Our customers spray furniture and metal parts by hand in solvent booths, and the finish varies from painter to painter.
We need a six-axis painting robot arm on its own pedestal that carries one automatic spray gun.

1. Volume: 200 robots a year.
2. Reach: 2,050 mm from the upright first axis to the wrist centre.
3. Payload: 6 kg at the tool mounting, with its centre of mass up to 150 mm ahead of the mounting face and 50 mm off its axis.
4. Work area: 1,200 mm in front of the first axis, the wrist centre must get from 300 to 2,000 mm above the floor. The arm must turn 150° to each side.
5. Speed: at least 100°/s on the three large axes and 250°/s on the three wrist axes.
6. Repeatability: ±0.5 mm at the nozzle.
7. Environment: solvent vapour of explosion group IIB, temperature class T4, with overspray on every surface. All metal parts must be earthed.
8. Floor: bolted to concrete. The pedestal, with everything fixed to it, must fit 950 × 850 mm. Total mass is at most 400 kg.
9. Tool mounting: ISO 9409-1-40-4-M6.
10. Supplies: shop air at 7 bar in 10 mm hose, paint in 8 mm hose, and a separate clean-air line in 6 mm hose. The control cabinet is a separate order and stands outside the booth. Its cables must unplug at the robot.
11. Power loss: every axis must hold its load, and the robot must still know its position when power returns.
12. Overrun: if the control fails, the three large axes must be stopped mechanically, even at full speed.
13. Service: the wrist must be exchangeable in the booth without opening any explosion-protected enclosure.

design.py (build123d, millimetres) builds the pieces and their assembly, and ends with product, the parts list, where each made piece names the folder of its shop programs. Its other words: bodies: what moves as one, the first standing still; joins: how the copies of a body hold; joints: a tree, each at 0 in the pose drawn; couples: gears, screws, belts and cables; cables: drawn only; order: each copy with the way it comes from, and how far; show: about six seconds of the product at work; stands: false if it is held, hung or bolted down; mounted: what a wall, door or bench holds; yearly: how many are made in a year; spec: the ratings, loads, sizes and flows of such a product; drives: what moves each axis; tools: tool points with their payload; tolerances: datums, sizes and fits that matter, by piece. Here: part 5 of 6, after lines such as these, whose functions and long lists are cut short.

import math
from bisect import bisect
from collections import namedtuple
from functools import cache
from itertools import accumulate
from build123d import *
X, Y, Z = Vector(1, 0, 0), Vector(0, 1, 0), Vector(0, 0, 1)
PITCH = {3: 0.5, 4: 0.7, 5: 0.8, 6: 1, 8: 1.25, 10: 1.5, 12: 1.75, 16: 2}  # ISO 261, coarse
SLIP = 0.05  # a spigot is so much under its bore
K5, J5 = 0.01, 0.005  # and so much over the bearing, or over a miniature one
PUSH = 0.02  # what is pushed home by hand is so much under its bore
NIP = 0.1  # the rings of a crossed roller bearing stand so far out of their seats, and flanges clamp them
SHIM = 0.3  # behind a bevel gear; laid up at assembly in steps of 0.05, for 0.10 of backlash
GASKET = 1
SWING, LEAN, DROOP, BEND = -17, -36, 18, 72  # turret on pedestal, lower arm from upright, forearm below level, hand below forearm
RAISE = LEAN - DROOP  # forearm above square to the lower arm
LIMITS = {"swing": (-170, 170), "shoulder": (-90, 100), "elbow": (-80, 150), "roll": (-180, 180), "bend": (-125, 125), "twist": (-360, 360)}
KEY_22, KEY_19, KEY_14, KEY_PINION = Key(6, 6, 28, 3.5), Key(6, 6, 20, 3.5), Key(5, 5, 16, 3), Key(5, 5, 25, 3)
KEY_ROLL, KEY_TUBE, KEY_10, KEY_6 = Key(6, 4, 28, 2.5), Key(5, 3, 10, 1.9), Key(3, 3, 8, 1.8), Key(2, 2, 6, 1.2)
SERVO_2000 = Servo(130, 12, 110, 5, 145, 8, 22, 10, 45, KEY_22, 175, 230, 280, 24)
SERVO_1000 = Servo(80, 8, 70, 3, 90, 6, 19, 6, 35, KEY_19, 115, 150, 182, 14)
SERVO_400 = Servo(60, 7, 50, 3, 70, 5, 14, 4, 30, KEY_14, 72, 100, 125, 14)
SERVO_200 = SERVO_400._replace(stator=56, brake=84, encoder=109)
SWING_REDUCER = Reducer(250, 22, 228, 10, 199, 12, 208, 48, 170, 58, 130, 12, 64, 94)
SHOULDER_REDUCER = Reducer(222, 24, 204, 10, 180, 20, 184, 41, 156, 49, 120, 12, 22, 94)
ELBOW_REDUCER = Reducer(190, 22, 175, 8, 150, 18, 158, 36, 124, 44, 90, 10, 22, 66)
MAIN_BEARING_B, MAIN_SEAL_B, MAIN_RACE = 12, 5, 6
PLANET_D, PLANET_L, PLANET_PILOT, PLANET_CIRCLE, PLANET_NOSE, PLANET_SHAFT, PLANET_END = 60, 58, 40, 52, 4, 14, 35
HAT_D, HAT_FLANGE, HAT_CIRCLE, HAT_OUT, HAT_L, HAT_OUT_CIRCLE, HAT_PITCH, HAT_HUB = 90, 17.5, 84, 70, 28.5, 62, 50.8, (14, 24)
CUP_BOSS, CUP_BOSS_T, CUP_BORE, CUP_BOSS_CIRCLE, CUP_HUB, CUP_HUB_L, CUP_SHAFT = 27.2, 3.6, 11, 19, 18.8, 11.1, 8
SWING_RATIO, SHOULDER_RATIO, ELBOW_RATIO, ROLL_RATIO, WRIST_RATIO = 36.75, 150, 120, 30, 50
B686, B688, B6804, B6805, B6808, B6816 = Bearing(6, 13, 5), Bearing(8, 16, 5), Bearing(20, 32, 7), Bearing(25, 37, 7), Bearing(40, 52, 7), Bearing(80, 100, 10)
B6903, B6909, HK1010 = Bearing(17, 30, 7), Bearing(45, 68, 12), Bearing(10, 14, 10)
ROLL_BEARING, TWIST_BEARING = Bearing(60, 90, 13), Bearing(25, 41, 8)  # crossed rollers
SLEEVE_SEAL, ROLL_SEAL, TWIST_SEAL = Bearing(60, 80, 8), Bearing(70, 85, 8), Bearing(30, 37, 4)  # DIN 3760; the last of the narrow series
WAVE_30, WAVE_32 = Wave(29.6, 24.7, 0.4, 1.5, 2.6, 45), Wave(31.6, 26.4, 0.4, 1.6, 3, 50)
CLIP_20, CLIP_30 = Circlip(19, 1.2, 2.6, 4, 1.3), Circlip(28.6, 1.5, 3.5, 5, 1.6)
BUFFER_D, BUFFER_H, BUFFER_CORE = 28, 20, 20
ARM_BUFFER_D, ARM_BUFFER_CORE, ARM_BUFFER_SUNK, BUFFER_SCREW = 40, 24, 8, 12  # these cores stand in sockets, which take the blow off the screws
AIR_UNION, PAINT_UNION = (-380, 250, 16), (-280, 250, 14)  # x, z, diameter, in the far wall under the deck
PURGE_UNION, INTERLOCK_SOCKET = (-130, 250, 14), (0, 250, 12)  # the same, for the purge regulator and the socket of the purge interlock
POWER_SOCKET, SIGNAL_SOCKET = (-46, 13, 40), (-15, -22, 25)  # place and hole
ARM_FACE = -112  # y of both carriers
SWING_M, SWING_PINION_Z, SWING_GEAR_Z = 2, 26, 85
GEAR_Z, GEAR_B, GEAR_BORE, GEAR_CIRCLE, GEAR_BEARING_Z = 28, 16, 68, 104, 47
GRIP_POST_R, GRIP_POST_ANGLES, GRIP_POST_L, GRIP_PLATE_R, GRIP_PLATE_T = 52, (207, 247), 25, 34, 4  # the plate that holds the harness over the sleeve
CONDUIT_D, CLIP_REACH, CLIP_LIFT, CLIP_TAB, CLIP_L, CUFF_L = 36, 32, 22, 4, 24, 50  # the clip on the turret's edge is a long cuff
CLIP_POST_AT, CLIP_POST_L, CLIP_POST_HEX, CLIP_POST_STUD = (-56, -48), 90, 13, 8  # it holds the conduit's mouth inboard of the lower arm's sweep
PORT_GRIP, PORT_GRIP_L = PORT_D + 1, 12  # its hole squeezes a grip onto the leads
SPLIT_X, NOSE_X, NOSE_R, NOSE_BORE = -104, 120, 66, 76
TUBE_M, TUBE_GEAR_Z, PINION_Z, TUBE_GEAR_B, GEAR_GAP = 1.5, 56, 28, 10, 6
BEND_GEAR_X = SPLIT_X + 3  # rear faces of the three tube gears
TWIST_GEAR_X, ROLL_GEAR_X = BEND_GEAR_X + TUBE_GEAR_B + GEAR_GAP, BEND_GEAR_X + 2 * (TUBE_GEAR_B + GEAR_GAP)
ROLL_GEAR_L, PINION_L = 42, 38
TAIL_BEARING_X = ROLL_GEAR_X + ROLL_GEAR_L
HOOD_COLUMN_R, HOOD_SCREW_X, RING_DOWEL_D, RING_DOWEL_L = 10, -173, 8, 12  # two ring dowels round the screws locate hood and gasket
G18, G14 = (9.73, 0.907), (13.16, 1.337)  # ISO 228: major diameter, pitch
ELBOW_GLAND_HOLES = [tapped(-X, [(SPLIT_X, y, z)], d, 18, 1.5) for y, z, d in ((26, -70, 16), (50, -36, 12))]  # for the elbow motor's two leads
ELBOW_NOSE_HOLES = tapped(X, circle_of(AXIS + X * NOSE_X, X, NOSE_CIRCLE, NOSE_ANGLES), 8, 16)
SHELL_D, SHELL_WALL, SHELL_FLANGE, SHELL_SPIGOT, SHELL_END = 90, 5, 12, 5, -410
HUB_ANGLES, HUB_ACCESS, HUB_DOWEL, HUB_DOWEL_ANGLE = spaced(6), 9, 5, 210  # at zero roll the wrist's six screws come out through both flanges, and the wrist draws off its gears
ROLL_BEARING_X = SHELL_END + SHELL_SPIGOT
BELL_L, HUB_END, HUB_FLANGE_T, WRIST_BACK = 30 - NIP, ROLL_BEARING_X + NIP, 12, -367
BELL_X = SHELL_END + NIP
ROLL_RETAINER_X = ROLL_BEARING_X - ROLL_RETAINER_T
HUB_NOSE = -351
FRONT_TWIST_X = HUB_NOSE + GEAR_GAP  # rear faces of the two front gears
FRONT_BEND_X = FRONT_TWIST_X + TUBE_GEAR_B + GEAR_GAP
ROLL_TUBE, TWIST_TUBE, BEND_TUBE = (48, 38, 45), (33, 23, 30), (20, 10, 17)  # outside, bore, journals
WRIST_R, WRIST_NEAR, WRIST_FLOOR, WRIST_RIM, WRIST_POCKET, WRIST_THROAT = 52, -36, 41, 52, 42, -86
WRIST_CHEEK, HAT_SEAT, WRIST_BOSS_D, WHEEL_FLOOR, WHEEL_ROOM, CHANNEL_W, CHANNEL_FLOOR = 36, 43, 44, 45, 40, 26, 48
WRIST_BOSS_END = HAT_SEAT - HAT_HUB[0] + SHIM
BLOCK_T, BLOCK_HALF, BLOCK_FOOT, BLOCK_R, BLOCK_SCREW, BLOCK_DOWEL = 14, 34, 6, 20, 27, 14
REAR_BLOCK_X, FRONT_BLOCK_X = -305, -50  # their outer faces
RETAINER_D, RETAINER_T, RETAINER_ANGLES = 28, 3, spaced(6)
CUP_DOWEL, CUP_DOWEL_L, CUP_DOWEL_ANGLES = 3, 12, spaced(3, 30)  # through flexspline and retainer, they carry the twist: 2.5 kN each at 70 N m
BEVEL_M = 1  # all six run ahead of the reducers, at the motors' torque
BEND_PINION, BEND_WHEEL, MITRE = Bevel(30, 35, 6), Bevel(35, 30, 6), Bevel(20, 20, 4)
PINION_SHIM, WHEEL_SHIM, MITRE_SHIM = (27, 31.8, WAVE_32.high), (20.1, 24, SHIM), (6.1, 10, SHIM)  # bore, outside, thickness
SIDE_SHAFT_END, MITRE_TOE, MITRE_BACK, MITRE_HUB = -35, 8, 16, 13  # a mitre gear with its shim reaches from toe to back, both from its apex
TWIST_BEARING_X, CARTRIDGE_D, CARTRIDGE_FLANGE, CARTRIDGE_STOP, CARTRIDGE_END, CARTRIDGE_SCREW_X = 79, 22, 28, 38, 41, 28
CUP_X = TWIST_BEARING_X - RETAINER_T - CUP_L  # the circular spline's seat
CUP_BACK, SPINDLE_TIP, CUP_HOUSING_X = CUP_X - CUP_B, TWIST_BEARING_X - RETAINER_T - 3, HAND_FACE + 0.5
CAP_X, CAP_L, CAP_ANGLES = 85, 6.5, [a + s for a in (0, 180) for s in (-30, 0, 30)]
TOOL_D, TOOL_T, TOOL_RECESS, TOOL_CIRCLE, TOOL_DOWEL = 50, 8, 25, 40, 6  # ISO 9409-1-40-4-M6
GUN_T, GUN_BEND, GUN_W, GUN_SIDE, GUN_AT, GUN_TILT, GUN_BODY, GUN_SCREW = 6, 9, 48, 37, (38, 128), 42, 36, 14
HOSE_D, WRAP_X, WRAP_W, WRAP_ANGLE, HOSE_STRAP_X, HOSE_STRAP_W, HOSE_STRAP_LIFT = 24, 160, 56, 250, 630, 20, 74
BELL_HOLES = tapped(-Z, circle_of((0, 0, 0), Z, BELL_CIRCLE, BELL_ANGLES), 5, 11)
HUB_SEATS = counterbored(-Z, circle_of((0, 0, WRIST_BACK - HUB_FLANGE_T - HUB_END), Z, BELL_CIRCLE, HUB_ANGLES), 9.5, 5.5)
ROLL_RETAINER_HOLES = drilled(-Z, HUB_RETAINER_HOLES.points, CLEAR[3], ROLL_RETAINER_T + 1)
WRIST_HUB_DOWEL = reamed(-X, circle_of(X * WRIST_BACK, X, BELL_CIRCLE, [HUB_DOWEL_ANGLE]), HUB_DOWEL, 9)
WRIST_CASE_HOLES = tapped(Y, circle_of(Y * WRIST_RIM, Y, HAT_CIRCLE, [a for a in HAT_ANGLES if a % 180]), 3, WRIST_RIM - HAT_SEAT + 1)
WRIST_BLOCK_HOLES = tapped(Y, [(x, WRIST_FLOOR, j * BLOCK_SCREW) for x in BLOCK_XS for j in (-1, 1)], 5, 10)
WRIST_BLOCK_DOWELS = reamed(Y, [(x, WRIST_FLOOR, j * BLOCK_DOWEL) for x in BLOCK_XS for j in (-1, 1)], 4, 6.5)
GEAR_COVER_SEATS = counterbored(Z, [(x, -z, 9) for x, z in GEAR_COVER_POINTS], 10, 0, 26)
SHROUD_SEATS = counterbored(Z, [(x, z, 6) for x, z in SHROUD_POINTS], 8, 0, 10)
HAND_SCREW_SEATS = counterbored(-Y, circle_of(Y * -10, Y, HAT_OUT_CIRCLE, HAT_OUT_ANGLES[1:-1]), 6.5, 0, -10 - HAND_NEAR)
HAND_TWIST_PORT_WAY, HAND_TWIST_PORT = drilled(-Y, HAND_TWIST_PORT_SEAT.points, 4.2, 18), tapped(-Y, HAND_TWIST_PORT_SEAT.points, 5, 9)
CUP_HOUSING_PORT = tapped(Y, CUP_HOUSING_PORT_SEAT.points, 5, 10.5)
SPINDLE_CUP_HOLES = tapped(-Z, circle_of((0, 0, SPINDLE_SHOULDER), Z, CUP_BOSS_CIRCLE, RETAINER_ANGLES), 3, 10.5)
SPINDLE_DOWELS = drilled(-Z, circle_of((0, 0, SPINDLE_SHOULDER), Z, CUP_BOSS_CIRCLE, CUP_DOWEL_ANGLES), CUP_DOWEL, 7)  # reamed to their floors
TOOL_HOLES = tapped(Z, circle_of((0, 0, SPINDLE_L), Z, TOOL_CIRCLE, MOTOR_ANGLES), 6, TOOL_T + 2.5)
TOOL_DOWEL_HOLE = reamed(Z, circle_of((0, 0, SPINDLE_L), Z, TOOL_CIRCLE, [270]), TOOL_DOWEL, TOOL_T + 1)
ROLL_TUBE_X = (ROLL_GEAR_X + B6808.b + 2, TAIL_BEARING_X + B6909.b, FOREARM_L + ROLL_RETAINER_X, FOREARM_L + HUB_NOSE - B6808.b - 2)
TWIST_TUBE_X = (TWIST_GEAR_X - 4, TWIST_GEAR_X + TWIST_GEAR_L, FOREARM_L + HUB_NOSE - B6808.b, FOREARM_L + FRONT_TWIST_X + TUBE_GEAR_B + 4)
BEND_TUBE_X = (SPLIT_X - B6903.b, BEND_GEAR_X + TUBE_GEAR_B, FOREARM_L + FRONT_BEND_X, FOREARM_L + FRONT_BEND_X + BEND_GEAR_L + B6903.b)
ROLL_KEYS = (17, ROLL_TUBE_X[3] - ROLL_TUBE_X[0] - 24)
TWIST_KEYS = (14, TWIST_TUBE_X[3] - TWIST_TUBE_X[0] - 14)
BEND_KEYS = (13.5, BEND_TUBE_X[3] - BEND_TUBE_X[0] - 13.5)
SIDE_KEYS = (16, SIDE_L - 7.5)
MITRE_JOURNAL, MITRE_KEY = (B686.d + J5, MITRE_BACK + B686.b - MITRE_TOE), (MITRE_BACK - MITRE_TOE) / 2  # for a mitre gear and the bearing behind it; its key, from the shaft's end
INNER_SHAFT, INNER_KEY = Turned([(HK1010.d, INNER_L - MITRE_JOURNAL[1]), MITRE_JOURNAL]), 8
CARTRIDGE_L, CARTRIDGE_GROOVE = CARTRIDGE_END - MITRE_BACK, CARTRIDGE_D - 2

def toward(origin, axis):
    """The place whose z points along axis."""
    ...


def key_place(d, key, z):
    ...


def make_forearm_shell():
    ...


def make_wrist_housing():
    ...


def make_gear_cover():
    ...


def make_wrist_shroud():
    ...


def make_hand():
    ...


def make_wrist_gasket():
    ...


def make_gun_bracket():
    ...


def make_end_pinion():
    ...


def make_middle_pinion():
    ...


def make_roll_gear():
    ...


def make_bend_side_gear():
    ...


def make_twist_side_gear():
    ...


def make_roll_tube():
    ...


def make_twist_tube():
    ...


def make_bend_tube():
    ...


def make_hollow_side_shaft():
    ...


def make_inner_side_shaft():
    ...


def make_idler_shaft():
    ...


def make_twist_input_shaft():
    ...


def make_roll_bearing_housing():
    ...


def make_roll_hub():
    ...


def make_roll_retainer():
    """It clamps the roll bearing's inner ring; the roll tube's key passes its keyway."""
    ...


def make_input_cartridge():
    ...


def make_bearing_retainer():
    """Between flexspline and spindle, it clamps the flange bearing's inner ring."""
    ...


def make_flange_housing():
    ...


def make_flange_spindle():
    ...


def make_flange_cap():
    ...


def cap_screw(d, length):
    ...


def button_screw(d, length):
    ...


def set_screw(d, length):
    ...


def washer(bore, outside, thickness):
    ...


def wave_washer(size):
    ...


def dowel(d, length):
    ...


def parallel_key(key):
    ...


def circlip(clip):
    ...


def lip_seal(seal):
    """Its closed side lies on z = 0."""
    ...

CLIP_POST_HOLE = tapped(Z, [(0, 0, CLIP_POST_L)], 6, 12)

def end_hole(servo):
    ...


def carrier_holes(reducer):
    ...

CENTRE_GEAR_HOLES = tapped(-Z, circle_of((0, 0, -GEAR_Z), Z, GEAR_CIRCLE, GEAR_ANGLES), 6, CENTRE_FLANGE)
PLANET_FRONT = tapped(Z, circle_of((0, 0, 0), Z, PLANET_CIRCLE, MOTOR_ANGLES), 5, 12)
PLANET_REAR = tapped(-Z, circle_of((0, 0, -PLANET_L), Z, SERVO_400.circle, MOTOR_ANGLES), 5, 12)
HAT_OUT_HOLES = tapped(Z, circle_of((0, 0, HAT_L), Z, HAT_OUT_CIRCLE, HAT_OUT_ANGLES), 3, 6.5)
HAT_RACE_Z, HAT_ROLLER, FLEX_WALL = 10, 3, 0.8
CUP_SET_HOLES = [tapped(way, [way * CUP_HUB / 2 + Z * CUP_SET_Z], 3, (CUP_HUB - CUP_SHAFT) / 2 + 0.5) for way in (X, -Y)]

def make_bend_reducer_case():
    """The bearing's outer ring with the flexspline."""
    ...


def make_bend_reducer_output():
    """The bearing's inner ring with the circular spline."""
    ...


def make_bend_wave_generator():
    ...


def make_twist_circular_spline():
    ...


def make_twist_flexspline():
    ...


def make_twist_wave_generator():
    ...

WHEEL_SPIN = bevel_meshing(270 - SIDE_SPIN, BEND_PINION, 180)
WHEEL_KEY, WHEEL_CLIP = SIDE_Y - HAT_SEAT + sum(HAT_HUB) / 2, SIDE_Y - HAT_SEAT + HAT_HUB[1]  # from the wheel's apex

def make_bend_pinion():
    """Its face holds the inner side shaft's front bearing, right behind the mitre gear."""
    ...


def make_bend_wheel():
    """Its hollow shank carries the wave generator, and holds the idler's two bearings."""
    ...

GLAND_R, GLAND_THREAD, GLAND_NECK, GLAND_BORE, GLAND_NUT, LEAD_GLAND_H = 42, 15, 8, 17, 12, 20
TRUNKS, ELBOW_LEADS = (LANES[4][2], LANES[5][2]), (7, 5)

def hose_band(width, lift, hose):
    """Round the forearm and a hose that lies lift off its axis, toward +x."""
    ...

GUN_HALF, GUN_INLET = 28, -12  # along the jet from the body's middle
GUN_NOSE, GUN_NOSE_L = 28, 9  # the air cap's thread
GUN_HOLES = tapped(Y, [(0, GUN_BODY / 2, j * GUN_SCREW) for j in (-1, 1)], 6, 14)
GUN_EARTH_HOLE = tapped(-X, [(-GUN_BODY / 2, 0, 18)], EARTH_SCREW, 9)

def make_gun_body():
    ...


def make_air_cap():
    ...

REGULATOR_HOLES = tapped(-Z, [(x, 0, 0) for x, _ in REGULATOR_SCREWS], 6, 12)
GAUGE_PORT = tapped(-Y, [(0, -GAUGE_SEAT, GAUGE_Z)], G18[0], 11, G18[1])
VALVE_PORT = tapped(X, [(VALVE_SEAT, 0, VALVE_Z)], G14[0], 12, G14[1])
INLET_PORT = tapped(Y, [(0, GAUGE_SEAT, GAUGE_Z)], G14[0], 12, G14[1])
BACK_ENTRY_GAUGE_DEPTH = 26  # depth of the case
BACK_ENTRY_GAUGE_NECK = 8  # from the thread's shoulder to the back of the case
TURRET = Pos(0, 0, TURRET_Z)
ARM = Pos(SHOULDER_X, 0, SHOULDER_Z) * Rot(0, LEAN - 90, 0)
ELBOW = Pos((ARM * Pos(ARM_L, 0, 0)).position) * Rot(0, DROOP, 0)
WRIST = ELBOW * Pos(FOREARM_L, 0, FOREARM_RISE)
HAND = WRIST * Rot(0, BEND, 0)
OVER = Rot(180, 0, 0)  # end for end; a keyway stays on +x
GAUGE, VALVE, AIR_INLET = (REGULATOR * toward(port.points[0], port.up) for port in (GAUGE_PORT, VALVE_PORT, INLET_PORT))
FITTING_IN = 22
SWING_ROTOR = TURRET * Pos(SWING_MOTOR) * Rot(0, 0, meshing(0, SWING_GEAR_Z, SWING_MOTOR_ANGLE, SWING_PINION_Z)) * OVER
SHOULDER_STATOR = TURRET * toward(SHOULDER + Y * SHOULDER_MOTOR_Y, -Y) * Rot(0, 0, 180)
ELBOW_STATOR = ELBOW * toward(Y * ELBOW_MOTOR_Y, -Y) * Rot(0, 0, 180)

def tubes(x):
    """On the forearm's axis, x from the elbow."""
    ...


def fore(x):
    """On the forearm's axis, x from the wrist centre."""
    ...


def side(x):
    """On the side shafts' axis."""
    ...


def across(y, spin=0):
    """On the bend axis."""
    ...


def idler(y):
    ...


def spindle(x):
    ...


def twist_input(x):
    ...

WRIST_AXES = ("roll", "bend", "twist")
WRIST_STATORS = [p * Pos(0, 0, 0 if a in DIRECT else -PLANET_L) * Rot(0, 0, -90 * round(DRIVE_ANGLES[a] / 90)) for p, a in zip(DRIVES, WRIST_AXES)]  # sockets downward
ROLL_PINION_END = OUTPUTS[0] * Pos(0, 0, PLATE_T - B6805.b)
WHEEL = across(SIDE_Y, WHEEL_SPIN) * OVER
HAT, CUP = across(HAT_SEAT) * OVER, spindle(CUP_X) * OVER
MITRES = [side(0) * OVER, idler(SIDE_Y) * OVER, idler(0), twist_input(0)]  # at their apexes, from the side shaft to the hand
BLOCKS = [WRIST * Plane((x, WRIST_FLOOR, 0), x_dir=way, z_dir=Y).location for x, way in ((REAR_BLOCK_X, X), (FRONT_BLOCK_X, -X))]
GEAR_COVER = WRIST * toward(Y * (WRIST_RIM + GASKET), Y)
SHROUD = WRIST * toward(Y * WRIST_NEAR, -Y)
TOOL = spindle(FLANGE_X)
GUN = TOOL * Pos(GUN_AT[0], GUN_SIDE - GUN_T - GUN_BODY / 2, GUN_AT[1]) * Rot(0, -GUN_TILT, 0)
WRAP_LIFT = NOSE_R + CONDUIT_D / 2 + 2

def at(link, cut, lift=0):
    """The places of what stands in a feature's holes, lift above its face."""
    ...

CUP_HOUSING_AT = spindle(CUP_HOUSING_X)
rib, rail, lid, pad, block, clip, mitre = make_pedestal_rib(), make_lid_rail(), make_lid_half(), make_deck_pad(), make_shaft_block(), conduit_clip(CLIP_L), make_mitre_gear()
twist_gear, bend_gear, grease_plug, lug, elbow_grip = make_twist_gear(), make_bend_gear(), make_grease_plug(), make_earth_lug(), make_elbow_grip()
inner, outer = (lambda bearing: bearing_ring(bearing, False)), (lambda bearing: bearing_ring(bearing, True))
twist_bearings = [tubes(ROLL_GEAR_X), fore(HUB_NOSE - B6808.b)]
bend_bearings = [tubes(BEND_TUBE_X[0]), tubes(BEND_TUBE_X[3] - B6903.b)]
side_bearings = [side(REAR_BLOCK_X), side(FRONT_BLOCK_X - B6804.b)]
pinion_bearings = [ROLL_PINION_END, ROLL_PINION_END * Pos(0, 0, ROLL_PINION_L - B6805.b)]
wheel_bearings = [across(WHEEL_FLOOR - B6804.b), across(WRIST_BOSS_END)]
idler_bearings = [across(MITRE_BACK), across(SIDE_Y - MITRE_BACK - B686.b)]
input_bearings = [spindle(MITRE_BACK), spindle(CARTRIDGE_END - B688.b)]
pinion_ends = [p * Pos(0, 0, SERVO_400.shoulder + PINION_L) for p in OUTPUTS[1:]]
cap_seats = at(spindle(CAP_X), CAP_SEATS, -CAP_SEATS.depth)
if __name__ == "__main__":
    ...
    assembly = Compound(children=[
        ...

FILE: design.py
        *[p * outer(B6805) for p in pinion_bearings],  # Pinion bearing outer
        pinion_ends[0] * Pos(0, 0, -PINION_L) * make_middle_pinion(),  # Middle pinion-1
        pinion_ends[1] * OVER * make_end_pinion(),  # End pinion-1
        *[p * washer(5.5, 20, 2) for p in pinion_ends],  # Pinion washer
        *[p * Pos(0, 0, 2) * cap_screw(5, 25) for p in pinion_ends],  # Pinion screw

        tubes(ROLL_TUBE_X[0]) * make_roll_tube(),  # Roll tube-1
        tubes(TWIST_TUBE_X[0]) * make_twist_tube(),  # Twist tube-1
        tubes(BEND_TUBE_X[0]) * make_bend_tube(),  # Bend tube-1
        *[tubes(ROLL_TUBE_X[0]) * key_place(ROLL_TUBE[2], KEY_ROLL, z) * parallel_key(KEY_ROLL) for z in ROLL_KEYS],  # Roll key
        *[tubes(TWIST_TUBE_X[0]) * key_place(TWIST_TUBE[2], KEY_TUBE, z) * parallel_key(KEY_TUBE) for z in TWIST_KEYS],  # Twist key
        *[tubes(BEND_TUBE_X[0]) * key_place(BEND_TUBE[2], KEY_TUBE, z) * parallel_key(KEY_TUBE) for z in BEND_KEYS],  # Bend key
        tubes(ROLL_GEAR_X) * make_roll_gear(),  # Roll gear-1
        *[p * twist_gear for p in (tubes(TWIST_GEAR_X), fore(FRONT_TWIST_X + TUBE_GEAR_B) * OVER)],  # Twist gear
        *[p * bend_gear for p in (tubes(BEND_GEAR_X + TUBE_GEAR_B) * OVER, fore(FRONT_BEND_X))],  # Bend gear
        *[p * circlip(CLIP_30) for p in (tubes(TWIST_GEAR_X) * OVER, fore(FRONT_TWIST_X + TUBE_GEAR_B))],  # Twist circlip
        tubes(TAIL_BEARING_X) * inner(B6909),  # Tail bearing inner-1
        tubes(TAIL_BEARING_X) * outer(B6909),  # Tail bearing outer-1
        *[p * inner(B6808) for p in twist_bearings],  # Twist tube bearing inner
        *[p * outer(B6808) for p in twist_bearings],  # Twist tube bearing outer
        *[p * inner(B6903) for p in bend_bearings],  # Bend tube bearing inner
        *[p * outer(B6903) for p in bend_bearings],  # Bend tube bearing outer
        tubes(BEND_TUBE_X[0] - WAVE_30.high) * wave_washer(WAVE_30),  # Wave washer-1
        tubes(NOSE_X) * make_forearm_shell(),  # Forearm shell-1
        *[p * cap_screw(8, 25) for p in at(ELBOW, ELBOW_NOSE_HOLES, SHELL_FLANGE)],  # Forearm screw
        tubes(WRAP_X) * Rot(0, 0, WRAP_ANGLE) * hose_band(WRAP_W, WRAP_LIFT, CONDUIT_D + 1),  # Forearm wrap-1
        tubes(HOSE_STRAP_X) * Rot(0, 0, 180) * hose_band(HOSE_STRAP_W, HOSE_STRAP_LIFT, HOSE_D + 1),  # Hose strap-1
        fore(BELL_X) * make_roll_bearing_housing(),  # Roll bearing housing-1
        *[p * cap_screw(5, 20) for p in at(fore(BELL_X), BELL_HOLES, SHELL_FLANGE + NIP)],  # Bearing housing screw
        fore(ROLL_BEARING_X) * inner(ROLL_BEARING),  # Roll bearing inner-1
        fore(ROLL_BEARING_X) * outer(ROLL_BEARING),  # Roll bearing outer-1
        fore(ROLL_RETAINER_X) * make_roll_retainer(),  # Roll retainer-1
        *[p * cap_screw(3, 10) for p in at(fore(ROLL_RETAINER_X), ROLL_RETAINER_HOLES)],  # Roll retainer screw
        fore(BELL_X + BELL_L) * OVER * lip_seal(ROLL_SEAL),  # Roll seal-1
        fore(HUB_END) * make_roll_hub(),  # Roll hub-1
        *[p * cap_screw(5, 16) for p in at(fore(HUB_END), HUB_SEATS, -HUB_SEATS.depth)],  # Roll hub screw
        *[p * dowel(HUB_DOWEL + K5, 16) for p in at(WRIST, WRIST_HUB_DOWEL, -WRIST_HUB_DOWEL.depth)],  # Hub dowel

        WRIST * make_wrist_housing(),  # Wrist housing-1
        *[p * block for p in BLOCKS],  # Shaft block
        *[p * dowel(4, 10) for p in at(WRIST, WRIST_BLOCK_DOWELS, -6)],  # Block dowel
        *[p * cap_screw(5, 12) for p in at(WRIST, WRIST_BLOCK_HOLES, BLOCK_FOOT)],  # Block screw
        *[p * inner(B6804) for p in side_bearings],  # Side bearing inner
        *[p * outer(B6804) for p in side_bearings],  # Side bearing outer
        side(REAR_BLOCK_X + B6804.b) * wave_washer(WAVE_32),  # Side wave washer-1
        side(FRONT_BLOCK_X - B6804.b) * OVER * washer(*PINION_SHIM),  # Pinion shim-1
        side(FRONT_BEND_X) * make_hollow_side_shaft(),  # Hollow side shaft-1
        *[side(FRONT_BEND_X) * key_place(B6804.d, KEY_TUBE, z) * parallel_key(KEY_TUBE) for z in SIDE_KEYS],  # Side shaft key
        side(FRONT_BEND_X) * washer(HK1010.d + SLIP, HK1010.od, HK1010.b),  # Needle bearing-1
        side(FRONT_BEND_X) * make_bend_side_gear(),  # Bend side gear-1
        side(0) * OVER * make_bend_pinion(),  # Bend bevel pinion-1
        side(FRONT_TWIST_X) * make_inner_side_shaft(),  # Inner side shaft-1
        side(FRONT_TWIST_X) * key_place(HK1010.d, KEY_10, INNER_KEY) * parallel_key(KEY_10),  # Inner shaft key-1
        side(FRONT_TWIST_X) * make_twist_side_gear(),  # Twist side gear-1
        side(-MITRE_BACK - B686.b) * inner(B686),  # Inner shaft bearing inner-1
        side(-MITRE_BACK - B686.b) * outer(B686),  # Inner shaft bearing outer-1
        WHEEL * make_bend_wheel(),  # Bend bevel wheel-1
        *[p * inner(B6804) for p in wheel_bearings],  # Wheel bearing inner
        *[p * outer(B6804) for p in wheel_bearings],  # Wheel bearing outer
        *[across(y) * washer(*WHEEL_SHIM) for y in (WHEEL_FLOOR, WRIST_BOSS_END - SHIM)],  # Wheel shim
        WHEEL * key_place(B6804.d, KEY_10, WHEEL_KEY) * parallel_key(KEY_10),  # Wheel key-1
        across(HAT_SEAT, WHEEL_SPIN) * OVER * make_bend_wave_generator(),  # Bend wave generator-1
        WHEEL * Pos(0, 0, WHEEL_CLIP) * circlip(CLIP_20),  # Wheel circlip-1
        HAT * make_bend_reducer_case(),  # Bend reducer case-1
        HAND * toward(Y * HAT_SEAT, -Y) * make_bend_reducer_output(),  # Bend reducer output-1
        *[p * OVER * cap_screw(3, 25) for p in at(WRIST, WRIST_CASE_HOLES, HAT_SEAT - HAT_FLANGE - WRIST_RIM)],  # Bend case screw
        idler(MITRE_TOE) * make_idler_shaft(),  # Idler shaft-1
        *[p * inner(B686) for p in idler_bearings],  # Idler bearing inner
        *[p * outer(B686) for p in idler_bearings],  # Idler bearing outer
        *[p * mitre for p in MITRES],  # Mitre gear
        *[p * Pos(0, 0, MITRE_BACK - SHIM) * washer(*MITRE_SHIM) for p in MITRES],  # Mitre shim
        *[p * key_place(B686.d, KEY_6, MITRE_TOE + MITRE_KEY) * parallel_key(KEY_6) for p in MITRES],  # Mitre key
        GEAR_COVER * Pos(0, 0, -GASKET) * make_wrist_gasket(),  # Wrist gasket-1
        GEAR_COVER * make_gear_cover(),  # Gear cover-1
        *[p * cap_screw(4, 16) for p in at(GEAR_COVER, GEAR_COVER_SEATS)],  # Gear cover screw
        SHROUD * make_wrist_shroud(),  # Wrist shroud-1
        *[p * cap_screw(4, 12) for p in at(SHROUD, SHROUD_SEATS)],  # Shroud screw

        HAND * make_hand(),  # Hand-1
        *[p * cap_screw(3, 30) for p in at(HAND, HAND_SCREW_SEATS)],  # Hand screw
        spindle(MITRE_BACK) * make_input_cartridge(),  # Input cartridge-1
        HAND * toward((CARTRIDGE_SCREW_X, -CARTRIDGE_GROOVE / 2 - 12, 0), -Y) * set_screw(5, 12),  # Cartridge screw-1
        *[p * inner(B688) for p in input_bearings],  # Input bearing inner
        *[p * outer(B688) for p in input_bearings],  # Input bearing outer
        twist_input(MITRE_TOE) * make_twist_input_shaft(),  # Twist input shaft-1
        CUP * make_twist_wave_generator(),  # Twist wave generator-1
        *[p * set_screw(3, 5) for hole in CUP_SET_HOLES for p in at(CUP, hole, 5 - (CUP_HUB - CUP_SHAFT + PUSH) / 2)],  # Generator set screw
        spindle(CUP_X) * washer(3.2, 12, 1),  # Generator washer-1
        spindle(CUP_X + 1) * cap_screw(3, 8),  # Generator screw-1
        CUP * make_twist_circular_spline(),  # Twist circular spline-1
        CUP * make_twist_flexspline(),  # Twist flexspline-1
        *[p * cap_screw(3, 16) for p in at(spindle(SPINDLE_TIP), SPINDLE_CUP_HOLES, NIP + RETAINER_T + CUP_BOSS_T)],  # Retainer screw
        *[p * dowel(CUP_DOWEL + K5, CUP_DOWEL_L) for p in at(spindle(SPINDLE_TIP), SPINDLE_DOWELS, NIP + RETAINER_T + CUP_BOSS_T - CUP_DOWEL_L)],  # Flexspline dowel
        spindle(TWIST_BEARING_X - RETAINER_T) * make_bearing_retainer(),  # Bearing retainer-1
        spindle(SPINDLE_TIP) * make_flange_spindle(),  # Flange spindle-1
        spindle(TWIST_BEARING_X) * inner(TWIST_BEARING),  # Flange bearing inner-1
        spindle(TWIST_BEARING_X) * outer(TWIST_BEARING),  # Flange bearing outer-1
        CUP_HOUSING_AT * make_flange_housing(),  # Flange housing-1
        *[p * button_screw(5, 6) for p in at(HAND, HAND_TWIST_PORT) + at(CUP_HOUSING_AT, CUP_HOUSING_PORT)],  # Grease screw
        spindle(CAP_X) * make_flange_cap(),  # Flange cap-1
        spindle(CAP_X + CAP_L) * OVER * lip_seal(TWIST_SEAL),  # Flange seal-1
        *[p * cap_screw(3, 50) for p in cap_seats[:len(CAP_ANGLES)]],  # Flange cap screw
        *[p * cap_screw(3, 10) for p in cap_seats[len(CAP_ANGLES):]],  # Short cap screw
        *[p * dowel(TOOL_DOWEL, 10) for p in at(spindle(SPINDLE_TIP), TOOL_DOWEL_HOLE, -5)],  # Tool dowel
        TOOL * make_gun_bracket(),  # Gun bracket-1
        *[p * cap_screw(6, 12) for p in at(spindle(SPINDLE_TIP), TOOL_HOLES, GUN_T)],  # Tool screw
        GUN * make_gun_body(),  # Spray gun-1
        GUN * Pos(0, 0, GUN_HALF) * make_air_cap(),  # Air cap-1
        *[p * cap_screw(6, 16) for p in at(GUN, GUN_HOLES, GUN_T)],  # Gun screw
    ])


# ---------------------------------------------------------------- The product
BLUE, STEEL, BLACK = "#1560d0 paint", "ground steel", "black plastic"
IRON, CAST_ALU, S235, ALU, SHEET_ALU = "ductile iron", "aluminium A356", "mild steel S235", "aluminium 6061-T6", "aluminium 5052-H32"
GEAR_STEEL, SHAFT_STEEL, ROD_STEEL, NBR = "case-hardening steel 16MnCr5", "alloy steel 42CrMo4", "hardened shaft steel", "rubber NBR"
pieces, counts = {}, {}


def made(material, finish, *names):
    for name in names:
        pieces[name] = {"folder": name.lower().replace(" ", "_"), "material": material, "finish": finish}


def bought(name, what, material=None, finish=None, grams=None, **more):
    pieces[name] = {"bought": what, **{k: v for k, v in dict(material=material, finish=finish, grams=grams).items() if v}, **more}


def female(*cuts):
    return [{"male": False, "d": c.d, "pitch": c.pitch, "from": list(p), "to": list(p - c.up * c.depth)} for c in cuts for p in c.points]


def thread(male, d, pitch, z0, z1):
    return [{"male": male, "d": d, "pitch": pitch, "from": [0, 0, z0], "to": [0, 0, z1]}]


made(S235, BLUE, "Foot plate", "Pedestal rib", "Deck plate", "Deck pad", "Near wall", "Far wall", "Lid rail", "Lid half", "Service door", "Motor guard")
made(S235, "zinc steel", "Regulator shelf", "Connector plate", "Grip plate")
made(IRON, BLUE, "Base", "Turret", "Lower arm")
made(CAST_ALU, BLUE, "Elbow housing", "Motor hood", "Forearm shell", "Wrist housing", "Gear cover", "Wrist shroud", "Hand")
made(SHEET_ALU, BLUE, "Shoulder cover", "Elbow cover")
made(SHEET_ALU, "white paint", "Gun bracket")
made(ALU, BLUE, "Roll bearing housing", "Flange housing", "Flange cap")
made(ALU, "aluminium", "Motor plate", "Shaft block")
made(NBR, "black rubber", "Connector gasket", "Shoulder gasket", "Elbow gasket", "Hood gasket", "Wrist gasket", "Chafe pad")
made(GEAR_STEEL, "steel", "Swing gear", "Swing pinion", "End pinion", "Middle pinion", "Roll pinion", "Roll gear", "Twist gear", "Bend gear", "Bend side gear", "Twist side gear")
made(SHAFT_STEEL, "steel", "Cable sleeve", "Roll tube", "Twist tube", "Bend tube", "Hollow side shaft", "Idler shaft", "Twist input shaft", "Input cartridge", "Flange spindle")
made(SHAFT_STEEL, BLUE, "Roll hub")
made(ROD_STEEL, STEEL, "Inner side shaft")
made("FR4", "green", "Battery board")
made(SHAFT_STEEL, "steel", "Bearing retainer", "Roll retainer")
made(S235, "zinc steel", "Buffer core")
made(S235, BLUE, "Grip bracket")

# Screws are set in medium threadlocker, which also seals the threads that reach grease; bare flanges round the wrist gears take anaerobic sealant. Neither is drawn
for name, (size, count) in {
    "Lid screw": ("ISO7380 M6x16", 8), "Door screw": ("ISO7380 M4x6", 6), "Shelf screw": ("ISO4762 M4x8", 4), "Regulator screw": ("ISO4762 M6x12", 2),
    "Base dowel": ("ISO2338 12x40", 2), "Base washer": ("ISO7089 M16", 4), "Base bolt": ("ISO4762 M16x45", 4), "Panel screw": ("ISO4762 M5x12", 6),
    "Standoff": ("STANDOFF M3x12", 4), "Board screw": ("ISO4762 M3x6", 4), "Holder screw": ("ISO4762 M3x6", 2),
    "Earth screw": ("ISO4762 M5x8", 10), "Panel earth screw": ("ISO4762 M5x12", 1), "Earth nut": ("ISO4032 M5", 1), "Trigger valve screw": ("ISO4762 M4x30", 2),
    "Buffer screw": ("ISO4762 M8x35", 1), "Buffer nut": ("ISO4032 M8", 1), "Arm buffer screw": ("ISO4762 M12x45", 2), "Grip screw": ("ISO4762 M5x40", 2),
    "Swing carrier screw": ("ISO4762 M12x35", 8), "Swing case screw": ("ISO4762 M10x35", 10), "Swing gear screw": ("ISO4762 M6x16", 6), "Swing pinion screw": ("ISO4762 M6x20", 1),
    "Main motor screw": ("ISO4762 M8x20", 8), "Guard screw": ("ISO4762 M6x12", 4), "Shoulder case screw": ("ISO4762 M10x35", 12), "Input gear screw": ("ISO4762 M6x20", 2),
    "Shoulder carrier screw": ("ISO4762 M12x30", 8), "Elbow carrier screw": ("ISO4762 M10x30", 8), "Hub cover screw": ("ISO7380 M5x12", 12), "Clip screw": ("ISO4762 M6x12", 4),
    "Elbow case screw": ("ISO4762 M8x35", 12), "Elbow motor screw": ("ISO4762 M6x20", 4), "Terminal screw": ("ISO4762 M4x10", 4),
    "Hood screw": ("ISO4762 M6x90", 4), "Bracket screw": ("ISO4762 M5x16", 2), "Plate dowel": ("ISO2338 6x16", 2), "Plate screw": ("ISO4762 M6x25", 6),
    "Planetary screw": ("ISO4762 M5x16", 4), "Wrist motor screw": ("ISO4762 M5x16", 12), "Pinion screw": ("ISO4762 M5x25", 2),
    "Forearm screw": ("ISO4762 M8x25", 8), "Bearing housing screw": ("ISO4762 M5x20", 12), "Roll hub screw": ("ISO4762 M5x16 12.9", 6), "Roll retainer screw": ("ISO4762 M3x10 12.9", 8),
    "Block dowel": ("ISO2338 4x10", 4), "Block screw": ("ISO4762 M5x12", 4), "Retainer screw": ("ISO4762 M3x16 12.9", 6), "Gear cover screw": ("ISO4762 M4x16", 9), "Shroud screw": ("ISO4762 M4x12", 4),
    "Bend case screw": ("ISO4762 M3x25", 10), "Hand screw": ("ISO4762 M3x30", 10), "Cartridge screw": ("ISO4026 M5x12", 1), "Generator set screw": ("ISO4026 M3x5", 2), "Generator screw": ("ISO4762 M3x8", 1),
    "Flange cap screw": ("ISO4762 M3x50 12.9", 6), "Short cap screw": ("ISO4762 M3x10 12.9", 4), "Grease screw": ("ISO7380 M5x6", 2), "Tool dowel": ("ISO2338 6x10", 1), "Tool screw": ("ISO4762 M6x12", 4), "Gun screw": ("ISO4762 M6x16", 2),
    "Swing case O-ring": ("ORING 201x2", 1), "Shoulder case O-ring": ("ORING 182x2", 1), "Elbow case O-ring": ("ORING 152x2", 1), "Main motor O-ring": ("ORING 110x2", 2), "Elbow motor O-ring": ("ORING 70x2", 1),
    "Main carrier O-ring": ("ORING 94x2", 2), "Elbow carrier O-ring": ("ORING 66x2", 1),
}.items():
    bought(name, size)
    counts[name] = count
counts.update({"Pedestal rib": 2, "Deck pad": 4, "Lid rail": 2, "Lid half": 2, "Swing main bearing": 2, "Shoulder main bearing": 2, "Elbow main bearing": 2, "Elbow grip": 2, "Hose bush": 2,
               "Grip spacer": 2, "Arm buffer": 2, "Arm buffer core": 2, "Conduit clip": 3, "Shaft block": 2, "Hood dowel": 2, "Flexspline dowel": 3, "Wheel shim": 2, "Grease plug": 14})

for name, key, count in (("Main motor key", KEY_22, 2), ("Elbow motor key", KEY_19, 1), ("Wrist motor key", KEY_14, 3), ("Pinion key", KEY_PINION, 1), ("Roll key", KEY_ROLL, 2), ("Twist key", KEY_TUBE, 2),
                         ("Bend key", KEY_TUBE, 2), ("Side shaft key", KEY_TUBE, 2), ("Inner shaft key", KEY_10, 1), ("Wheel key", KEY_10, 1), ("Mitre key", KEY_6, 4)):
    bought(name, f"parallel key DIN6885 A {key.w} x {key.h} x {key.length}, steel C45", "steel C45", "steel")
    counts[name] = count
# The small bearings that are pressed on both rings in steel have C3 play, since their fits take up the normal one
for name, kind, size, count in (("Swing gear bearing", "ball bearing 6816", B6816, 1), ("Tail bearing", "ball bearing 6909-2RS", B6909, 1), ("Twist tube bearing", "ball bearing 6808/C3", B6808, 2), ("Bend tube bearing", "ball bearing 6903", B6903, 2),
                                ("Side bearing", "ball bearing 6804", B6804, 2), ("Wheel bearing", "ball bearing 6804", B6804, 2), ("Pinion bearing", "ball bearing 6805", B6805, 2),
                                ("Inner shaft bearing", "ball bearing 686-2Z/C3", B686, 1), ("Idler bearing", "ball bearing 686-2Z/C3", B686, 2), ("Input bearing", "ball bearing 688-2Z/C3", B688, 2),
                                ("Roll bearing", "sealed, life-greased crossed roller bearing", ROLL_BEARING, 1), ("Flange bearing", "crossed roller bearing", TWIST_BEARING, 1)):
    for ring in ("inner", "outer"):
        bought(f"{name} {ring}", f"{kind} {size.d} x {size.od} x {size.b}", "bearing steel", STEEL)
        counts[f"{name} {ring}"] = count
bought("Needle bearing", "needle bearing HK1010, 10 x 14 x 10", "bearing steel", STEEL, 4)
for name, bearing, wave, grams in (("Wave washer", B6903, WAVE_30, 0.66), ("Side wave washer", B6804, WAVE_32, 0.74)):
    bought(name, f"wave spring washer for bearings of {bearing.od} mm, {wave.od} x {wave.bore} x {wave.t}, {wave.free} free, {wave.newtons} N at {wave.high} high", "spring steel", "blackened steel", grams, flexible=True)
for name, (bore, od, t) in (("Pinion shim", PINION_SHIM), ("Wheel shim", WHEEL_SHIM), ("Mitre shim", MITRE_SHIM)):
    bought(name, f"shim rings {bore} x {od} x {t}, steel, laid up in steps of 0.05", "steel", "steel")
for name, d, length in (("Flexspline dowel", CUP_DOWEL, CUP_DOWEL_L), ("Hub dowel", HUB_DOWEL, 16)):
    bought(name, f"hardened dowel pin {d} m6 x {length}, steel, ISO 8734", "bearing steel", STEEL)
bought("Hood dowel", f"ring dowel {RING_DOWEL_D} s6 x {RING_DOWEL_L}, bore 6.4, steel", "steel", "zinc steel")
for name, size in (("Sleeve seal", SLEEVE_SEAL), ("Roll seal", ROLL_SEAL), ("Flange seal", TWIST_SEAL)):
    bought(name, f"rotary shaft seal {size.d} x {size.od} x {size.b}, type A, FKM", "rubber FKM", "black rubber")
for name, d, clip in (("Wheel circlip", 20, CLIP_20), ("Twist circlip", 30, CLIP_30)):
    bought(name, f"shaft circlip DIN 471 {d} x {clip.t}, groove {clip.groove} x {clip.slot}", "spring steel", "blackened steel", flexible=True)

# The three motors that stand in the booth's air are flameproof; the wrist's three are under the purged hood
FLAMEPROOF = "flameproof Ex db IIB T4"
for name, servo, rating, brake, grams in (("Main", SERVO_2000, f"2 kW, 6.4 N m, {FLAMEPROOF}", 12, (6200, 1900, 1200, 300)), ("Elbow", SERVO_1000, f"1 kW, 3.2 N m, {FLAMEPROOF}", 4, (2300, 700, 600, 150)),
                                          *[(axis, SERVO_400, "400 W, 1.27 N m", 1.3, (950, 280, 400, 90)) for axis in ("Roll", "Bend")], ("Twist", SERVO_200, "200 W, 0.64 N m", 1.3, (620, 190, 400, 90))):
    what = f"AC servomotor {servo.frame} mm, 400 V, {rating}, 3000 rpm, 5000 at most, with shaft seal, 24 V spring brake of {brake} N m and 17-bit absolute encoder that reads its thermistor"
    bought(f"{name} motor stator", what, "aluminium", "black paint", grams[0])
    bought(f"{name} motor rotor", what, "steel", "steel", grams[1], threads=female(end_hole(servo)))
    bought(f"{name} motor brake", what, "steel", "black paint", grams[2])
    bought(f"{name} motor encoder", what, "PBT-GF30", BLACK, grams[3])

for name, reducer, rating, gear, grams in (("Swing", SWING_REDUCER, f"hollow, {SWING_RATIO} to 1, 980 N m", "centre gear", (6500, 9000, 800, 1100)), ("Shoulder", SHOULDER_REDUCER, f"{SHOULDER_RATIO} to 1, 1100 N m", "input gear", (4900, 7200, 700, 350)),
                                           ("Elbow", ELBOW_REDUCER, f"{ELBOW_RATIO} to 1, 412 N m", "input gear", (3600, 4400, 500, 280))):
    what = f"cycloidal reducer {reducer.od} mm, {rating}, with angular-contact main bearings"
    bought(f"{name} case", what, "steel", "blackened steel", grams[0])
    bought(f"{name} carrier", what, "steel", "steel", grams[1], threads=female(carrier_holes(reducer)))
    bought(f"{name} main bearing", what, "bearing steel", STEEL, grams[2])
    bought(f"{name} main seal", f"rotary shaft seal {reducer.carrier} x {reducer.carrier + 2 * MAIN_RACE} x {MAIN_SEAL_B}, type A, FKM", "rubber FKM", "black rubber", 30)
    bought(f"{name} {gear}", what, "steel", STEEL, grams[3], threads=female(CENTRE_GEAR_HOLES) if name == "Swing" else [])
PLANET_NAME = f"planetary reducer {PLANET_D} mm, two stages, {ROLL_RATIO} to 1, 40 N m, 64 peak, backlash 5 arcmin"
bought("Roll planetary case", PLANET_NAME, "steel", "steel", 650, threads=female(PLANET_FRONT, PLANET_REAR))
bought("Roll planetary output", PLANET_NAME, "steel", STEEL, 250)
bought("Roll planetary input", PLANET_NAME, "steel", STEEL, 90)
HAT_NAME = f"strain wave reducer, hat unit 20 with sealed crossed roller bearing, {WRIST_RATIO} to 1, 33 N m, 73 peak"
bought("Bend reducer case", HAT_NAME, "steel", "steel", 350)
bought("Bend reducer output", HAT_NAME, "steel", "steel", 340, threads=female(HAT_OUT_HOLES))
bought("Bend wave generator", HAT_NAME, "steel", STEEL, 90)
CUP_NAME = f"strain wave reducer, cup component set 17, {WRIST_RATIO} to 1, 16 N m, 34 peak, boss reamed for three dowels"
bought("Twist circular spline", CUP_NAME, "steel", "steel", 75)
bought("Twist flexspline", CUP_NAME, "steel", "steel", 30)
bought("Twist wave generator", CUP_NAME, "steel", STEEL, 45, threads=female(*CUP_SET_HOLES))
for name, gear in (("Bend bevel pinion", BEND_PINION), ("Bend bevel wheel", BEND_WHEEL), ("Mitre gear", MITRE)):
    bought(name, f"straight bevel gear, module {BEVEL_M}, {gear.teeth} teeth for a mate of {gear.mate}, case-hardened and lapped, seats ground", GEAR_STEEL, STEEL)

bought("Swing pinion washer", "shaft end washer 6.6 x 28 x 3", "steel", "blackened steel")
bought("Pinion washer", "shaft end washer 5.5 x 20 x 2", "steel", "blackened steel")
bought("Generator washer", "shaft end washer 3.2 x 12 x 1", "steel", "blackened steel")
bought("Grip spacer", f"spacer sleeve 5.3 x 10 x {GRIP_POST_L}", "steel", "zinc steel")
bought("Grease plug", "screw plug DIN908 M8x1, steel, hexagon socket 4", S235, "zinc steel", 5, threads=thread(True, 8, 1, 0, -8))
bought("Buffer", f"polyurethane buffer sleeve {BUFFER_CORE} x {BUFFER_D} x {BUFFER_H}", "rubber", "black rubber", 7)
BUFFER_NAME = f"polyurethane stop buffer {ARM_BUFFER_D} x {BUFFER_H}, bonded on a steel core for M{BUFFER_SCREW}"
bought("Arm buffer", BUFFER_NAME, "rubber", "black rubber", 19)
bought("Arm buffer core", BUFFER_NAME, "steel C45", "zinc steel", 72)
bought("Clip post", f"hexagon spacer M6 x {CLIP_POST_L}, male-female, {CLIP_POST_HEX} across flats", "steel", "zinc steel", threads=thread(True, 6, PITCH[6], 0, -CLIP_POST_STUD) + female(CLIP_POST_HOLE))
bought("Earth lug", "ring terminal M5, angled, toothed to cut through paint, 4 mm2", "brass", "nickel")
bought("Trigger valve", "3/2 solenoid valve G1/8, normally closed, 24 V DC 3 W, Ex mb, with push-in fittings for 6 mm hose", "aluminium", "black paint", 210)
bought("Main power plug", "angled servo plug, 4 power and 2 brake contacts, 630 V 20 A, keyed, Ex db with locked ring", "PA6-GF30", BLACK, 60)
bought("Power plug", "angled servo plug, 4 power and 2 brake contacts, 630 V 10 A, keyed, Ex db with locked ring", "PA6-GF30", BLACK, 15)
bought("Solenoid plug", "angled plug, 2 contacts and earth, 24 V, keyed, Ex mb, with suppressor diode", "PA6-GF30", BLACK, 15)
bought("Encoder plug", "angled encoder plug, 7 contacts, keyed, Ex db with locked ring", "PA6-GF30", BLACK, 15)
for name, what, (_, _, d), grams in (("Power socket", "circular panel socket M40, 42 contacts, 630 V 8 A, keyed, Ex db, leads potted", POWER_SOCKET, 190),
                                     ("Signal socket", "circular panel socket M25, 32 contacts, keyed, Ex db, leads potted", SIGNAL_SOCKET, 70),
                                     ("Interlock socket", "light blue panel socket M12, 4 contacts, keyed, for Ex i circuits only, lead potted", INTERLOCK_SOCKET, 20),
                                     ("Purge regulator", "air filter-regulator, 5 micron, preset and sealed at 3 bar, on a bulkhead union M14 for 6 mm hose", PURGE_UNION, 320),
                                     ("Paint union", "bulkhead union M14 for 8 mm hose", PAINT_UNION, 30), ("Air union", "bulkhead union M16 for 10 mm hose", AIR_UNION, 30)):
    bought(name, what, "brass", "nickel", grams, threads=thread(True, d, 1.5, 0, -FITTING_IN))
    bought(f"{name} nut", f"hex lock nut M{d}x1.5", "brass", "nickel", threads=thread(False, d, 1.5, 4, 0))
bought("Battery holder", "battery box with one 3.6 V lithium cell ER17335, Ex ib", "ABS", BLACK, 45)
bought("Terminal block", "plug-in terminal block, 2 x 13 poles at 7.62 mm, 630 V 16 A", "PA6", "grey plastic", 110)
bought("Signal terminal block", "plug-in terminal block, 2 x 16 poles at 3.5 mm, 160 V 8 A", "PA6", "grey plastic", 60)
bought("Cable bush", "rubber cable bush 56 x 48", "rubber", "black rubber")
bought("Lead bush", "rubber cable bush 8 x 4.5", "rubber", "black rubber")
bought("Blanking plug", "rubber blanking plug 28", "rubber", "black rubber")
bought("Air bush", "rubber cable bush 18 x 11", "rubber", "black rubber")
bought("Sleeve bush", "split rubber cable bush 52 x 48", "rubber", "black rubber")
bought("Deck grip", "split rubber cable grip 52, for eight leads", "rubber", "black rubber")
bought("Harness grip", "split rubber cable grip 52, for fourteen leads and hoses", "rubber", "black rubber")
bought("Harness bush", f"split rubber cable grip {PORT_GRIP}, for five leads and hoses", "rubber", "black rubber")
bought("Elbow grip", f"split rubber cable grip {PORT_GRIP}, for four leads and hoses", "rubber", "black rubber")
bought("Hose bush", "rubber cable bush 40 x 32, 22 long", "rubber", "black rubber")
bought("Lid plug", "rubber blanking plug 40", "rubber", "black rubber")
for name, d in zip(("Elbow gland", "Signal gland"), TRUNKS):
    bought(name, f"cable gland M25x1.5, long thread, with swivel bend, 90 degrees, seal for {d} mm, Ex eb", "PA6", BLACK, 35, threads=thread(True, 25, 1.5, 0, -GLAND_THREAD))
for name, hole, d in zip(("Motor lead gland", "Encoder lead gland"), ELBOW_GLAND_HOLES, ELBOW_LEADS):
    bought(name, f"cable gland M{hole.d}x1.5, seal for {d} mm, Ex eb", "PA6", BLACK, threads=thread(True, hole.d, hole.pitch, 0, -6))
bought("Breather", "purge outlet valve M12x1.5 with spark arrestor, opens at 5 mbar, and flow switch that closes over 20 l/min, Ex ia", "PA6", "#6f8fa8 plastic", 35, threads=thread(True, 12, 1.5, 0, -9))
bought("Purge fitting", "push-in tee G1/8 for 6 mm hose, with 0.6 mm throttle in its stem", "brass", "nickel", 25, threads=thread(True, *G18, 0, -6))
bought("Upper purge fitting", "push-in elbow G1/8 for 6 mm hose, with self-sealing thread and 0.8 mm throttle", "brass", "nickel", 20, threads=thread(True, *G18, 0, -6))
bought("Purge switch", "differential pressure switch M10x1, closes at 1 mbar, Ex ia", "PA6", BLACK, 25, threads=thread(True, 10, 1, 0, -9))
bought("Air inlet fitting", "push-in fitting G1/4 for 10 mm hose", "brass", "nickel", 25, threads=thread(True, *G14, 0, -7))
bought("Conduit clip", "conduit clip 36 mm, M6", "PA6", BLACK)
bought("Conduit cuff", f"conduit clip 36 mm, {CUFF_L} long, M6", "PA6", BLACK)
bought("Arm strap", "hook-and-loop wrap 105 x 550", "fabric", "#2b2b2e fabric", 70)
bought("Forearm wrap", "hook-and-loop wrap 56 x 450", "fabric", "black fabric", 35)
bought("Hose strap", "hook-and-loop strap 20 x 450", "fabric", "black fabric", 10)
bought("Spray gun", "automatic air spray gun, 1.2 mm nozzle, 7 bar", "aluminium", "black paint", 420, threads=female(GUN_HOLES, GUN_EARTH_HOLE) + thread(True, GUN_NOSE, 1, GUN_HALF, GUN_HALF + GUN_NOSE_L))
bought("Air cap", "automatic air spray gun, 1.2 mm nozzle, 7 bar", "brass", "brass", 90, threads=thread(False, GUN_NOSE, 1, 0, GUN_NOSE_L + 2))
bought("Filter-regulator", "air filter-regulator G1/4, 0.5 to 8 bar, steel bowl", "stainless steel 304", "stainless steel", 1400, threads=female(REGULATOR_HOLES, GAUGE_PORT, VALVE_PORT, INLET_PORT))
GAUGE_NAME = "back-entry pressure gauge 40, 0 to 10 bar, G1/8"
bought("Gauge stem", GAUGE_NAME, "brass", "brass", 23, threads=thread(True, *G18, 0, -8))
bought("Gauge case", GAUGE_NAME, S235, "black paint", 47)
bought("Gauge dial", GAUGE_NAME, "aluminium", "white paint", 1.5)
bought("Gauge pointer", GAUGE_NAME, "aluminium", "black paint", 0.15)
bought("Air valve", "ball valve G1/4 with lever", "brass", "nickel", 110, threads=thread(True, *G14, 0, -10))
bought("Air valve lever", "ball valve G1/4 with lever", "steel", "#d8641e plastic", 20)
bought("Hose coupler", "push-in straight coupler for 8 mm hose", "PBT-GF30", "black plastic", 12)


def every(*names):
    """All copies of these pieces; a name with its number stands for that copy alone."""
    return [copy for name in names for copy in ([name] if name[-1].isdigit() else [f"{name}-{k + 1}" for k in range(counts.get(name, 1))])]


def some(name, first, last):
    return [f"{name}-{k}" for k in range(first, last + 1)]


def fixed_motor(kind, k=1):
    return [f"{kind} motor {part}-{k}" for part in ("stator", "brake", "encoder")]


def mitre_set(k):
    return [f"Mitre gear-{k}", f"Mitre key-{k}", f"Mitre shim-{k}"]


def fixed_reducer(name):
    return every(f"{name} case", f"{name} main bearing")


def point(link, p=(0, 0, 0)):
    return [round(v, 4) for v in (link * Pos(p)).position]


def way(link, v, length=1):
    return [round(length * c, 6) for c in ((link * Pos(v)).position - link.position).normalized()]


DIRECT_PINIONS = {"bend": "Middle pinion-1", "twist": "End pinion-1"}
bodies = {
    "base": ["Base-1"],
    "turret": every("Turret", *fixed_reducer("Swing"), "Swing main seal", "Swing case O-ring", "Swing case screw", "Swing gear bearing outer", "Sleeve seal", "Buffer", "Buffer core", "Buffer screw", "Buffer nut", "Grip spacer", "Grip plate", "Grip screw", "Harness grip",
                    "Trigger valve", "Trigger valve screw", "Solenoid plug", "Earth lug-2", "Earth screw-2", "Earth lug-7", "Earth screw-5", *fixed_motor("Main"), *fixed_motor("Main", 2), "Main motor O-ring", "Main motor screw",
                    *some("Main power plug", 1, 2), *some("Encoder plug", 1, 2), "Motor guard", "Guard screw", "Grease plug-1", *some("Grease plug", 3, 4), *fixed_reducer("Shoulder"), "Shoulder main seal", "Shoulder case O-ring", "Shoulder case screw",
                    "Conduit cuff", "Clip screw-1", "Clip post", "Conduit clip-3", "Clip screw-4"),
    "swing gear": every("Swing centre gear", "Swing gear", "Swing gear screw", "Swing gear bearing inner"),
    "swing rotor": every("Main motor rotor-1", "Main motor key-1", "Swing pinion", "Swing pinion washer", "Swing pinion screw"),
    "shoulder rotor": every("Main motor rotor-2", "Main motor key-2", "Shoulder input gear", "Input gear screw-1"),
    "lower arm": every("Lower arm", "Shoulder carrier", "Elbow carrier", "Shoulder carrier screw", "Elbow carrier screw", "Shoulder gasket", "Shoulder cover", "Chafe pad", "Elbow gasket", "Elbow cover", "Hub cover screw",
                       "Harness bush", "Elbow grip-1", "Arm strap", "Main carrier O-ring-2", "Elbow carrier O-ring", "Earth lug-3", "Earth screw-3", *some("Grease plug", 9, 10), "Arm buffer", "Arm buffer core", "Arm buffer screw", *some("Conduit clip", 1, 2), *some("Clip screw", 2, 3)),
    "forearm": every("Elbow housing", *fixed_reducer("Elbow"), "Elbow main seal", "Elbow case O-ring", "Elbow case screw", *fixed_motor("Elbow"), "Elbow motor O-ring", "Elbow motor screw", "Terminal block", "Signal terminal block", "Terminal screw",
                     "Hood gasket", "Motor hood", "Hood dowel", "Hood screw", "Grip bracket", "Bracket screw", "Elbow grip-2", "Elbow gland", "Signal gland", "Motor lead gland", "Encoder lead gland",
                     "Purge fitting", "Upper purge fitting", "Purge switch", "Breather",
                     "Motor plate", "Plate dowel", "Plate screw", "Roll planetary case", "Planetary screw", "Pinion bearing outer", *fixed_motor("Roll"), *fixed_motor("Bend"), *fixed_motor("Twist"), "Wrist motor screw",
                     *some("Power plug", 1, 4), *some("Encoder plug", 3, 6), *some("Grease plug", 5, 7), *some("Grease plug", 11, 12), "Earth lug-4", "Earth screw-4", "Earth lug-9", "Earth screw-7", "Tail bearing outer", "Bend tube bearing outer-1", "Wave washer",
                     "Forearm shell", "Forearm screw", "Forearm wrap", "Hose strap", "Roll bearing housing", "Bearing housing screw", "Roll bearing outer", "Roll seal"),
    "elbow rotor": every("Elbow motor rotor", "Elbow motor key", "Elbow input gear", "Input gear screw-2"),
    "wrist": every("Wrist housing", "Roll tube", "Roll key", "Roll gear", "Tail bearing inner", "Twist tube bearing outer", "Bend tube bearing outer-2", "Roll bearing inner", "Roll retainer", "Roll retainer screw", "Roll hub", "Roll hub screw", "Hub dowel",
                   "Shaft block", "Block dowel", "Block screw", "Side bearing outer", "Side wave washer", "Pinion shim", "Wheel bearing outer", "Bend reducer case", "Bend case screw",
                   "Wrist gasket", "Gear cover", "Gear cover screw", "Grease plug-8", "Grease plug-13", "Wrist shroud", "Shroud screw",
                   *some("Earth lug", 10, 11), *some("Earth screw", 8, 9)),
    "bend tube": every("Bend tube", "Bend key", *some("Bend gear", 1, 2), "Bend tube bearing inner"),
    "twist tube": every("Twist tube", "Twist key", *some("Twist gear", 1, 2), *some("Twist circlip", 1, 2), "Twist tube bearing inner"),
    "hollow shaft": every("Hollow side shaft", "Side shaft key", "Needle bearing", "Inner shaft bearing outer", "Bend side gear", "Bend bevel pinion", "Side bearing inner"),
    "inner shaft": every("Inner side shaft", "Inner shaft key", "Inner shaft bearing inner", "Twist side gear", *mitre_set(1)),
    "bend input": every("Bend bevel wheel", "Wheel bearing inner", "Wheel shim", "Wheel key", "Bend wave generator", "Wheel circlip", "Idler bearing outer"),
    "idler": every("Idler shaft", "Idler bearing inner", *mitre_set(2), *mitre_set(3)),
    "hand": every("Hand", "Bend reducer output", "Hand screw", "Input cartridge", "Cartridge screw", "Input bearing outer", "Twist circular spline", "Flange housing", "Flange bearing outer", "Flange cap", "Flange seal",
                  "Flange cap screw", "Short cap screw", "Grease plug-14", "Grease screw", "Earth lug-12", "Earth screw-10"),
    "twist input": every("Twist input shaft", "Input bearing inner", *mitre_set(4), "Twist wave generator", "Generator set screw", "Generator washer", "Generator screw"),
    "flange": every("Flange spindle", "Twist flexspline", "Bearing retainer", "Retainer screw", "Flexspline dowel", "Flange bearing inner", "Tool dowel", "Gun bracket", "Tool screw", "Spray gun", "Air cap", "Gun screw", "Earth lug-8", "Earth screw-6"),
    "roll pinion": every("Roll pinion", "Pinion bearing inner", "Pinion key", "Roll planetary output"),
    "roll rotor": every("Roll motor rotor", "Wrist motor key-1", "Roll planetary input"),
    "pointer": every("Gauge pointer"),
    "valve lever": every("Air valve lever"),
}
for k, (axis, pinion) in enumerate(DIRECT_PINIONS.items(), 1):
    bodies[f"{axis} rotor"] = [f"{axis.capitalize()} motor rotor-1", f"Wrist motor key-{k + 1}", pinion, f"Pinion washer-{k}", f"Pinion screw-{k}"]


def hinge(name, on, moves, link, axis=Z, posed=None):
    travel = {} if posed is None else {"range": [limit - posed for limit in LIMITS[name]]}
    return {"name": name, "type": "hinge", "on": on, "moves": moves, "at": point(link), "axis": way(link, axis), **travel}


# Each axis runs through its range on its own links. The shoulder ends at 100 degrees forward, as the lower arm would meet the pedestal's lid at 116; the controller's work zone keeps forearm and gun off the pedestal
joints = [
    hinge("swing", "base", "turret", TURRET, Z, SWING),
    hinge("shoulder", "turret", "lower arm", ARM * Pos(0, ARM_FACE, 0), Y, LEAN),
    hinge("elbow", "lower arm", "forearm", ELBOW * Pos(0, ARM_FACE, 0), -Y, RAISE),
    hinge("roll", "forearm", "wrist", fore(ROLL_BEARING_X), Z, 0),
    hinge("bend", "wrist", "hand", across(HAT_SEAT - HAT_RACE_Z), Z, BEND),
    hinge("twist", "hand", "flange", spindle(TWIST_BEARING_X), Z, 0),
    hinge("swing gear", "turret", "swing gear", TURRET * Pos(0, 0, GEAR_BEARING_Z)),
    hinge("swing rotor", "turret", "swing rotor", SWING_ROTOR, -Z),
    hinge("shoulder rotor", "turret", "shoulder rotor", SHOULDER_STATOR, -Z),
    hinge("elbow rotor", "forearm", "elbow rotor", ELBOW_STATOR),
    hinge("bend tube", "wrist", "bend tube", fore(FRONT_BEND_X)),
    hinge("twist tube", "wrist", "twist tube", fore(HUB_NOSE)),
    hinge("hollow shaft", "wrist", "hollow shaft", side(REAR_BLOCK_X)),
    hinge("inner shaft", "wrist", "inner shaft", side(FRONT_BEND_X)),
    hinge("bend input", "wrist", "bend input", across(WRIST_CHEEK)),
    hinge("idler", "wrist", "idler", across(WRIST_CHEEK)),
    hinge("twist input", "hand", "twist input", spindle(CARTRIDGE_SCREW_X)),
    hinge("roll pinion", "forearm", "roll pinion", ROLL_PINION_END),
    *[hinge(f"{axis} rotor", "forearm", f"{axis} rotor", link) for axis, link in zip(WRIST_AXES, WRIST_STATORS)],
    {**hinge("gauge", "base", "pointer", GAUGE * Pos(0, 0, BACK_ENTRY_GAUGE_NECK + BACK_ENTRY_GAUGE_DEPTH), -Z), "range": [0, 270], "holds_by": "load"},
    {**hinge("air valve", "base", "valve lever", VALVE * Pos(-17, 0, 15), X), "range": [0, 90], "holds_by": ["Air valve-1", "Air valve lever-1"]},  # open as drawn
]


def couple(follows, drive, ratio, follower, driver, **more):
    return {"follows": follows, "drive": drive, "ratio": ratio, "between": [follower, driver], **more}


SPUR = TUBE_GEAR_Z / PINION_Z
# The wrist is coupled ahead of its reducers: the bend and twist motors add two turns for each turn of roll, and the twist motor one for each turn of bend. Each couple names its own axis only
couples = [
    couple("swing gear", "swing", -SWING_RATIO, "Swing centre gear-1", "Swing carrier-1", unit=True),
    couple("swing rotor", "swing gear", -SWING_GEAR_Z / SWING_PINION_Z, "Swing pinion-1", "Swing gear-1"),
    couple("shoulder rotor", "shoulder", SHOULDER_RATIO, "Shoulder input gear-1", "Shoulder carrier-1", unit=True),
    couple("elbow rotor", "elbow", -ELBOW_RATIO, "Elbow input gear-1", "Elbow carrier-1", unit=True),
    couple("roll pinion", "roll", -SPUR, "Roll pinion-1", "Roll gear-1"),
    couple("roll rotor", "roll pinion", ROLL_RATIO, "Roll planetary input-1", "Roll planetary output-1", unit=True),
    couple("bend input", "bend", WRIST_RATIO + 1, "Bend wave generator-1", "Bend reducer output-1", unit=True),  # the flexspline stands, and the circular spline turns
    couple("hollow shaft", "bend input", -BEND_WHEEL.teeth / BEND_PINION.teeth, "Bend bevel pinion-1", "Bend bevel wheel-1"),
    couple("bend tube", "hollow shaft", -1 / SPUR, "Bend gear-2", "Bend side gear-1"),
    couple("bend rotor", "bend tube", -SPUR, "Middle pinion-1", "Bend gear-1"),
    couple("twist input", "twist", -WRIST_RATIO, "Twist wave generator-1", "Twist flexspline-1", unit=True),
    couple("idler", "twist input", -1, "Mitre gear-3", "Mitre gear-4"),
    couple("inner shaft", "idler", -1, "Mitre gear-1", "Mitre gear-2"),
    couple("twist tube", "inner shaft", -1 / SPUR, "Twist gear-2", "Twist side gear-1"),
    couple("twist rotor", "twist tube", -SPUR, "End pinion-1", "Twist gear-1"),
]
